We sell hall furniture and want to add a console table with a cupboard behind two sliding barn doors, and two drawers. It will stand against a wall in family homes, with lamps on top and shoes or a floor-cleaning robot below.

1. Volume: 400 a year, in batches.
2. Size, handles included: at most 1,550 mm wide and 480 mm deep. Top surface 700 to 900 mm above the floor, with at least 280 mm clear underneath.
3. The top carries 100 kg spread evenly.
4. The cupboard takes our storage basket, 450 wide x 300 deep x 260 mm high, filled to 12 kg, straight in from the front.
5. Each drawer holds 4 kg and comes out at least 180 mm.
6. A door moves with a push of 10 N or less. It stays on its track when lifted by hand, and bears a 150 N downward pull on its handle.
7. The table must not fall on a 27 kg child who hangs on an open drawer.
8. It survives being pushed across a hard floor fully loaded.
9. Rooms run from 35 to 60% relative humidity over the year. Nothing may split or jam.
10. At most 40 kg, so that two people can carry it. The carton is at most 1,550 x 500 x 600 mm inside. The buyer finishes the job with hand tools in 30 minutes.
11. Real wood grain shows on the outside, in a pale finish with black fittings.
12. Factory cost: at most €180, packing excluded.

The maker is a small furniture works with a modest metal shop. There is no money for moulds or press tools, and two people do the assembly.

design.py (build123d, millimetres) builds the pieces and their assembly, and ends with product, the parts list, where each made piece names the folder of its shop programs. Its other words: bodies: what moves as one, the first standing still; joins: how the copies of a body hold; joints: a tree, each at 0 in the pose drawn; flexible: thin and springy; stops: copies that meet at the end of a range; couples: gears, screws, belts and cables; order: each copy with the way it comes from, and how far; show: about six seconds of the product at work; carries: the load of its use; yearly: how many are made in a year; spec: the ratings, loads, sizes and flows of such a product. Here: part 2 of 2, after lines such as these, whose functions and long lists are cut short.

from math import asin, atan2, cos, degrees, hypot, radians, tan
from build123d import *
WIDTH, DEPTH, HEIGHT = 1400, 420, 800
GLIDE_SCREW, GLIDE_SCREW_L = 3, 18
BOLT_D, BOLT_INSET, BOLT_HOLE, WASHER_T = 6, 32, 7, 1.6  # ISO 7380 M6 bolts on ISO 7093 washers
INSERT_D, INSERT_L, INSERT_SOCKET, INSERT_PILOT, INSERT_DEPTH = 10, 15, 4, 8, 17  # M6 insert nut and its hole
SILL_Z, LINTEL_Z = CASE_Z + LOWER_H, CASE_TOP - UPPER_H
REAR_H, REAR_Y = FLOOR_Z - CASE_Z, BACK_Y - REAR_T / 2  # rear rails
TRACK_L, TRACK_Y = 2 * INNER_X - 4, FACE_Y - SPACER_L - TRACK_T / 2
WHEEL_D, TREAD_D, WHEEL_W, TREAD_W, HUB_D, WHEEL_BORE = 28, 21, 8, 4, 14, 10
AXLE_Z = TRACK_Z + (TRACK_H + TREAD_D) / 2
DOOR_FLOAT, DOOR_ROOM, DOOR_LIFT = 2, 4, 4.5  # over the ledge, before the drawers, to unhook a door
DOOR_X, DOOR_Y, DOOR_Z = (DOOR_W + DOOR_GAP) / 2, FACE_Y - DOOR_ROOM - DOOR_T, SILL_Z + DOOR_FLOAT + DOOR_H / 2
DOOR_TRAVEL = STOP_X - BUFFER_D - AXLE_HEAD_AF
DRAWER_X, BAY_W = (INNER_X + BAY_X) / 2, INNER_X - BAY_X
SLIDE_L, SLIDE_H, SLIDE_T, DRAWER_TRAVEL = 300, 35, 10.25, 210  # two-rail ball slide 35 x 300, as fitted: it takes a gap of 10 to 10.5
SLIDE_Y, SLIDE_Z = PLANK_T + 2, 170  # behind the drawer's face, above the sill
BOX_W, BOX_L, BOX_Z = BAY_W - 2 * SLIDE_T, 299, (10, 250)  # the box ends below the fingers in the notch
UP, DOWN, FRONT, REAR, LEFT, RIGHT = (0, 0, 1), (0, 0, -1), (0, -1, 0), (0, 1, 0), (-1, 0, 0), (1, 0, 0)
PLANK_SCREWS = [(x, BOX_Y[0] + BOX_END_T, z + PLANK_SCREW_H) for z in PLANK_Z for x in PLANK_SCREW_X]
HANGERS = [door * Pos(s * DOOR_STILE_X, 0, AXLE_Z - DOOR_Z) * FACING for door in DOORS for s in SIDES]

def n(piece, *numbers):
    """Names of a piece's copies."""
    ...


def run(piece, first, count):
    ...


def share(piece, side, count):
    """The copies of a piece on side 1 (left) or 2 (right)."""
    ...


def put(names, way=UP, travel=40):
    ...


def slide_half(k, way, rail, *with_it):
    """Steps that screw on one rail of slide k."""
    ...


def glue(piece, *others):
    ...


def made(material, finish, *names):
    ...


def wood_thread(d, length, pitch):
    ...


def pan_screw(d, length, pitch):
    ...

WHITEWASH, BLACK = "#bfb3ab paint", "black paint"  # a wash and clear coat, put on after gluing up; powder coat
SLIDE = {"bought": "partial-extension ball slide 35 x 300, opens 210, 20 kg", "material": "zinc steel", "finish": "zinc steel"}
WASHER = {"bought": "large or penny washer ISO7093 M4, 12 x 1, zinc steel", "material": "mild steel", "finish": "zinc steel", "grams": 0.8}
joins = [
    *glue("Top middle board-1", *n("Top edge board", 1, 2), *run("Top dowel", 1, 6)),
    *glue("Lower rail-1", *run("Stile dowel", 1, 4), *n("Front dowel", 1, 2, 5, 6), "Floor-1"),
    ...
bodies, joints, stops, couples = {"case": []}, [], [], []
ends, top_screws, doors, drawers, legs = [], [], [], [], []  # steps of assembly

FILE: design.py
for i, s, side in ((1, -1, "left"), (2, 1, "right")):
    out, inward = (s, 0, 0), (-s, 0, 0)
    front_post, rear_post, end = f"Front {side} post-1", f"Rear {side} post-1", f"End panel-{i}"
    meeting, outer = f"{side.title()} meeting stile-1", f"{side.title()} outer stile-1"
    rails, sides = [f"Door top rail-{i}", f"Door bottom rail-{i}"], [f"Left drawer side-{i}", f"Right drawer side-{i}"]
    planks, axles = [*share("Drawer plank", i, 2), f"Notched plank-{i}"], [f"Stop axle-{i}", f"Axle-{i}"][::s]
    door, drawer, end_slide = f"{side} door", f"{side} drawer", 3 * i - 2

    joins += glue(f"Top edge board-{i}", *share("Top dowel", i, 3))
    joins += glue(f"{side.title()} leg-1", f"Front foot-{i}")
    joins += glue(front_post, end, *share("Front dowel", i, 4)) + glue(rear_post, end, *share("Rear dowel", i, 4))
    joins += glue(end, f"End brace-{i}", f"Cleat-{2 * i}", f"Slide bearer-{i}")
    joins += glue(f"Case stile-{i}", *share("Stile dowel", i, 2), *share("Stile dowel", i + 2, 2))
    joins += glue(f"Divider-{i}", f"Case stile-{i}", "Floor-1", "Upper rear rail-1", f"Cleat-{2 * i - 1}", *n("Divider dowel", i, i + 2))
    joins += glue(meeting, *rails) + glue(outer, *rails) + glue(f"Door panel-{i}", f"Door brace-{i}", *rails)
    joins += glue(f"Drawer box front-{i}", *sides) + glue(f"Drawer back-{i}", *sides)
    joins += glue(f"Drawer bottom-{i}", *sides, f"Drawer box front-{i}", f"Drawer back-{i}")
    joins += glue(f"Knob-{i}", f"Knob screw-{i}")  # threadlocker

    bodies[door] = [meeting, outer, *rails, *axles, *[f"{p}-{i}" for p in ("Door panel", "Door brace", "Knob", "Knob screw")],
                    *[c for p in ("Hanger", "Axle screw", "Anti-jump screw") for c in share(p, i, 2)], *share("Hanger screw", i, 4)]
    bodies[drawer] = [*sides, *planks, *[f"Drawer {p}-{i}" for p in ("box front", "back", "bottom")], *share("Plank screw", i, len(PLANK_SCREWS)),
                      *share("Drawer rail", i, 2), *share("Slide catch", i, 2), *share("Drawer rail screw", i, 6)]
    joints += [{"name": door, "type": "slide", "on": "case", "moves": door, "at": (s * DOOR_X, TRACK_Y, AXLE_Z), "axis": out, "range": [0, DOOR_TRAVEL]},
               {"name": drawer, "type": "slide", "on": "case", "moves": drawer, "at": (s * DRAWER_X, 0, SILL_Z + SLIDE_Z), "axis": FRONT, "range": [0, DRAWER_TRAVEL]}]
    stops += [{"joint": door, "at": 0, "between": [f"Stop axle-{i}", "Buffer-2"]},
              {"joint": door, "at": DOOR_TRAVEL, "between": [f"Stop axle-{i}", f"Buffer-{2 + s}"]},
              {"joint": drawer, "at": 0, "between": [f"Drawer rail-{end_slide}", f"Case rail-{end_slide}"]},
              {"joint": drawer, "at": DRAWER_TRAVEL, "between": [f"Slide catch-{end_slide}", f"Case rail-{end_slide}"]}]
    for k, pin in enumerate(axles, 2 * i - 1):
        wheel = f"wheel {k}"
        joins += glue(pin, f"Axle screw-{k}")  # threadlocker
        bodies[wheel] = n("Wheel", k)
        joints += [{"name": wheel, "type": "hinge", "on": door, "moves": wheel, "at": (HANGERS[k - 1].position.X, TRACK_Y, AXLE_Z), "axis": REAR}]
        couples += [{"follows": wheel, "drive": door, "ratio": s * degrees(2 / TREAD_D), "between": [f"Wheel-{k}", "Track-1"], "friction": True}]
        doors += [{"group": f"hanger {k}", "steps": [put(pin), put(f"Wheel-{k}", FRONT), put(f"Hanger-{k}", FRONT), put(f"Axle screw-{k}", FRONT)]}]

    inserts, washers, bolts = ([put(copy, way) for copy, way in zip(share(piece, i, 6), (FRONT, FRONT, out, out, out, REAR))]
                               for piece in ("Insert", "Leg washer", "Leg bolt"))
    top_screws += [{"put": share(piece, i, 6), "path": [[0, 0, -120], [-s * 100, 0, 0], [0, DEPTH, 0]]} for piece in ("Top washer", "Top screw")]
    ends += [put(share("Front dowel", i, 4) + share("Rear dowel", i, 4), out), {"group": f"{side} end", "steps": [
        put(end), put(front_post, FRONT), put(rear_post, REAR), *inserts,
        put(f"End brace-{i}", out), put(f"Cleat-{2 * i}", inward), put(share("Cleat screw", 2 * i, 2), inward),
        put(f"Slide bearer-{i}", inward), put(share("Bearer screw", i, 2), inward), *slide_half(end_slide, inward, "Case rail")]},
        put(f"@{side} end", out, 80)]
    doors += [{"group": door, "steps": [
        put(meeting), put(rails, out, 300), put(f"Door panel-{i}", out, 300), put(outer, out), put(f"Door brace-{i}", FRONT),
        put(f"Knob screw-{i}", REAR), put(f"Knob-{i}", FRONT),
        put(f"@hanger {2 * i - 1}", FRONT), put(f"@hanger {2 * i}", FRONT), put(share("Hanger screw", i, 4), FRONT)]},
        {"put": ["@" + door], "path": [[0, 0, DOOR_LIFT], [0, -60, 0]]}, put(share("Anti-jump screw", i, 2), FRONT)]
    drawers += [{"group": drawer, "steps": [
        put(f"Drawer box front-{i}"), put(planks, FRONT), put(share("Plank screw", i, len(PLANK_SCREWS)), REAR),
        put(sides, REAR), put(f"Drawer bottom-{i}", REAR, BOX_L), put(f"Drawer back-{i}", REAR),
        *slide_half(2 * i - 1, LEFT, "Drawer rail", "Slide catch"), *slide_half(2 * i, RIGHT, "Drawer rail", "Slide catch")]},
        put("@" + drawer, FRONT, DEPTH)]
    legs += [{"group": f"{side} front leg", "steps": [put(f"{side.title()} leg-1"), put(f"Front foot-{i}", FRONT)]},
             put(f"@{side} front leg", FRONT), put(f"{side.title()} leg-2", REAR), *washers, *bolts]

product = {
    "name": "Console table with sliding barn doors",
    "yearly": 400,
    "pieces": {
        **made("spruce", WHITEWASH, "Top edge board", "Top middle board", "Left leg", "Right leg", "Front foot", "Front left post", "Front right post",
               "Rear left post", "Rear right post", "Upper rail", "Lower rail", "Upper rear rail", "Lower rear rail", "Case stile",
               "End brace", "Left outer stile", "Left meeting stile", "Right meeting stile", "Right outer stile",
               "Door top rail", "Door bottom rail", "Door brace", "Drawer plank", "Notched plank"),
        **made("plywood", WHITEWASH, "End panel", "Floor", "Divider", "Back", "Door panel",
               "Drawer box front", "Left drawer side", "Right drawer side", "Drawer back", "Drawer bottom"),
        **made("spruce", "spruce", "Cleat", "Slide bearer"),
        **made("mild steel S235", BLACK, "Track", "Hanger"),
        **made("aluminium 6061-T6", BLACK, "Knob", "Spacer", "Buffer bush"),
        **made("brass C360", "blackened steel", "Wheel"),  # chemically blackened
        **made("rubber EPDM", "black rubber", "Buffer"),
        **made("free-cutting steel 11SMnPb30", "blackened steel", "Axle", "Stop axle"),
        **{f"{place} dowel": {"bought": "wood dowel 8 x 30, beech, plain", "material": "beech", "finish": "beech", "grams": 1.06}
           for place in ("Top", "Stile", "Front", "Rear")},
        "Divider dowel": {"bought": "wood dowel 8 x 40, beech, plain", "material": "beech", "finish": "beech", "grams": 1.41},
        "Insert": {"bought": "slim screw-in insert nut M6, 10 x 15, hexagon socket", "material": "mild steel", "finish": "zinc steel", "grams": 4,
                   "threads": [{"male": False, "d": BOLT_D, "pitch": 1, "from": [0, 0, -INSERT_L], "to": [0, 0, -INSERT_SOCKET]}] + wood_thread(INSERT_D, INSERT_L, 3)},
        "Leg washer": {"bought": "large or penny washer ISO7093 M6, 18 x 1.6, zinc steel", "material": "mild steel", "finish": "blackened steel", "grams": 2.8},  # black zinc
        "Top washer": WASHER,
        "Strap washer": WASHER,
        "Leg bolt": {"bought": "ISO7380 M6x30", "finish": "blackened steel"},
        "Glide": {"bought": "screw-in furniture glide 15, nylon on a steel stem 3 x 18", "finish": "black plastic", "grams": 1.7,
                  "threads": wood_thread(GLIDE_SCREW, GLIDE_SCREW_L, 1.35)},
        "Case rail": SLIDE | {"grams": 128},
        "Drawer rail": SLIDE | {"grams": 94},
        "Slide catch": SLIDE | {"grams": 3, "material": "spring steel", "flexible": True},
        "Door guide": {"bought": "T-shaped bottom guide for sliding doors, 46 x 14, nylon", "material": "PA6", "finish": "black plastic", "grams": 2.2},
        "Wall strap": {"bought": "furniture anti-tip strap 20 x 150, nylon webbing with two eyelets", "material": "fabric", "finish": "black fabric", "grams": 5},
        "Back screw": {"bought": "WOOD 3.5x20"},
        "Plank screw": {"bought": "WOOD 3.5x20"},
        "Cleat screw": {"bought": "WOOD 3.5x35"},
        "Bearer screw": {"bought": "WOOD 3.5x35"},
        "Guide screw": {"bought": "WOOD 3x16"},
        "Track screw": {"bought": "WOOD 4x35", "finish": "blackened steel"},
        "Buffer screw": {"bought": "WOOD 4x25", "finish": "blackened steel"},
        "Hanger screw": {"bought": "WOOD 3.5x16", "finish": "blackened steel"},
        "Anti-jump screw": {"bought": "ISO7380 M3x12", "finish": "blackened steel"},
        "Axle screw": {"bought": "ISO7380 M5x12", "finish": "blackened steel"},
        "Knob screw": {"bought": "ISO10642 M4x30"},
        "Top screw": pan_screw(4, 40, 1.8),
        "Strap screw": pan_screw(4, 25, 1.8),
        "Case rail screw": pan_screw(4, 12, 1.8),
        "Drawer rail screw": pan_screw(4, 10, 1.8),
    },
    "bodies": bodies, "joins": joins, "joints": joints, "stops": stops, "couples": couples,

    "order": [
        put("Lower rail-1"), put(run("Stile dowel", 1, 4)), put(n("Case stile", 1, 2)), put(run("Stile dowel", 5, 4)), put("Upper rail-1"),
        {"group": "floor", "steps": [put("Lower rear rail-1"), put(n("Divider dowel", 1, 2)), put("Floor-1"),
                                     put(n("Divider", 1, 2)), put(n("Divider dowel", 3, 4)), put("Upper rear rail-1", UP, REAR_H + 10),
                                     *slide_half(2, LEFT, "Case rail"), *slide_half(3, RIGHT, "Case rail"),
                                     put("Cleat-1", RIGHT), put(n("Cleat screw", 1, 2), RIGHT), put("Cleat-3", LEFT), put(n("Cleat screw", 5, 6), LEFT)]},
        put("@floor", REAR), *ends,
        {"group": "top", "steps": [put("Top middle board-1"), put(run("Top dowel", 1, 3), FRONT), put(run("Top dowel", 4, 3), REAR),
                                   put("Top edge board-1", FRONT), put("Top edge board-2", REAR)]},
        put("@top"), *top_screws, put("Back-1", REAR), put(run("Back screw", 1, 8), REAR),
        *[put(n(piece, 1, 2), REAR) for piece in ("Wall strap", "Strap washer", "Strap screw")],
        put(n("Door guide", 1, 2)), put(run("Guide screw", 1, 4)), *drawers,
        *[step for k in (1, 2, 3) for step in ({"group": f"stop {k}", "steps": [put(f"Buffer bush-{k}"), put(f"Buffer-{k}", REAR)]}, put(f"@stop {k}", FRONT))],
        put(run("Buffer screw", 1, 3), FRONT), put(run("Spacer", 1, 9), FRONT), put("Track-1", FRONT), put(run("Track screw", 1, 9), FRONT),
        *doors, *legs, put(run("Glide", 1, 6), DOWN),
    ],
    "show": [{"move": {"left door": DOOR_TRAVEL, "right door": DOOR_TRAVEL}, "seconds": 1.8}, {"move": {"left door": 0, "right door": 0}, "seconds": 1.6},
             {"move": {"left drawer": 0.6 * DRAWER_TRAVEL, "right drawer": DRAWER_TRAVEL}, "seconds": 1.5}, {"move": {"left drawer": 0, "right drawer": 0}, "seconds": 1.3}],
    "carries": [{"on": ["Top middle board-1", *n("Top edge board", 1, 2)], "newtons": 1110},
                {"on": ["Drawer bottom-1"], "newtons": 50}, {"on": ["Drawer bottom-2"], "newtons": 50}, {"on": ["Floor-1"], "newtons": 150}],
    "spec": {"size": [WIDTH, None, HEIGHT], "loads": [{"on": "Door top rail-2", "newtons": 200, "way": DOWN}]},
}
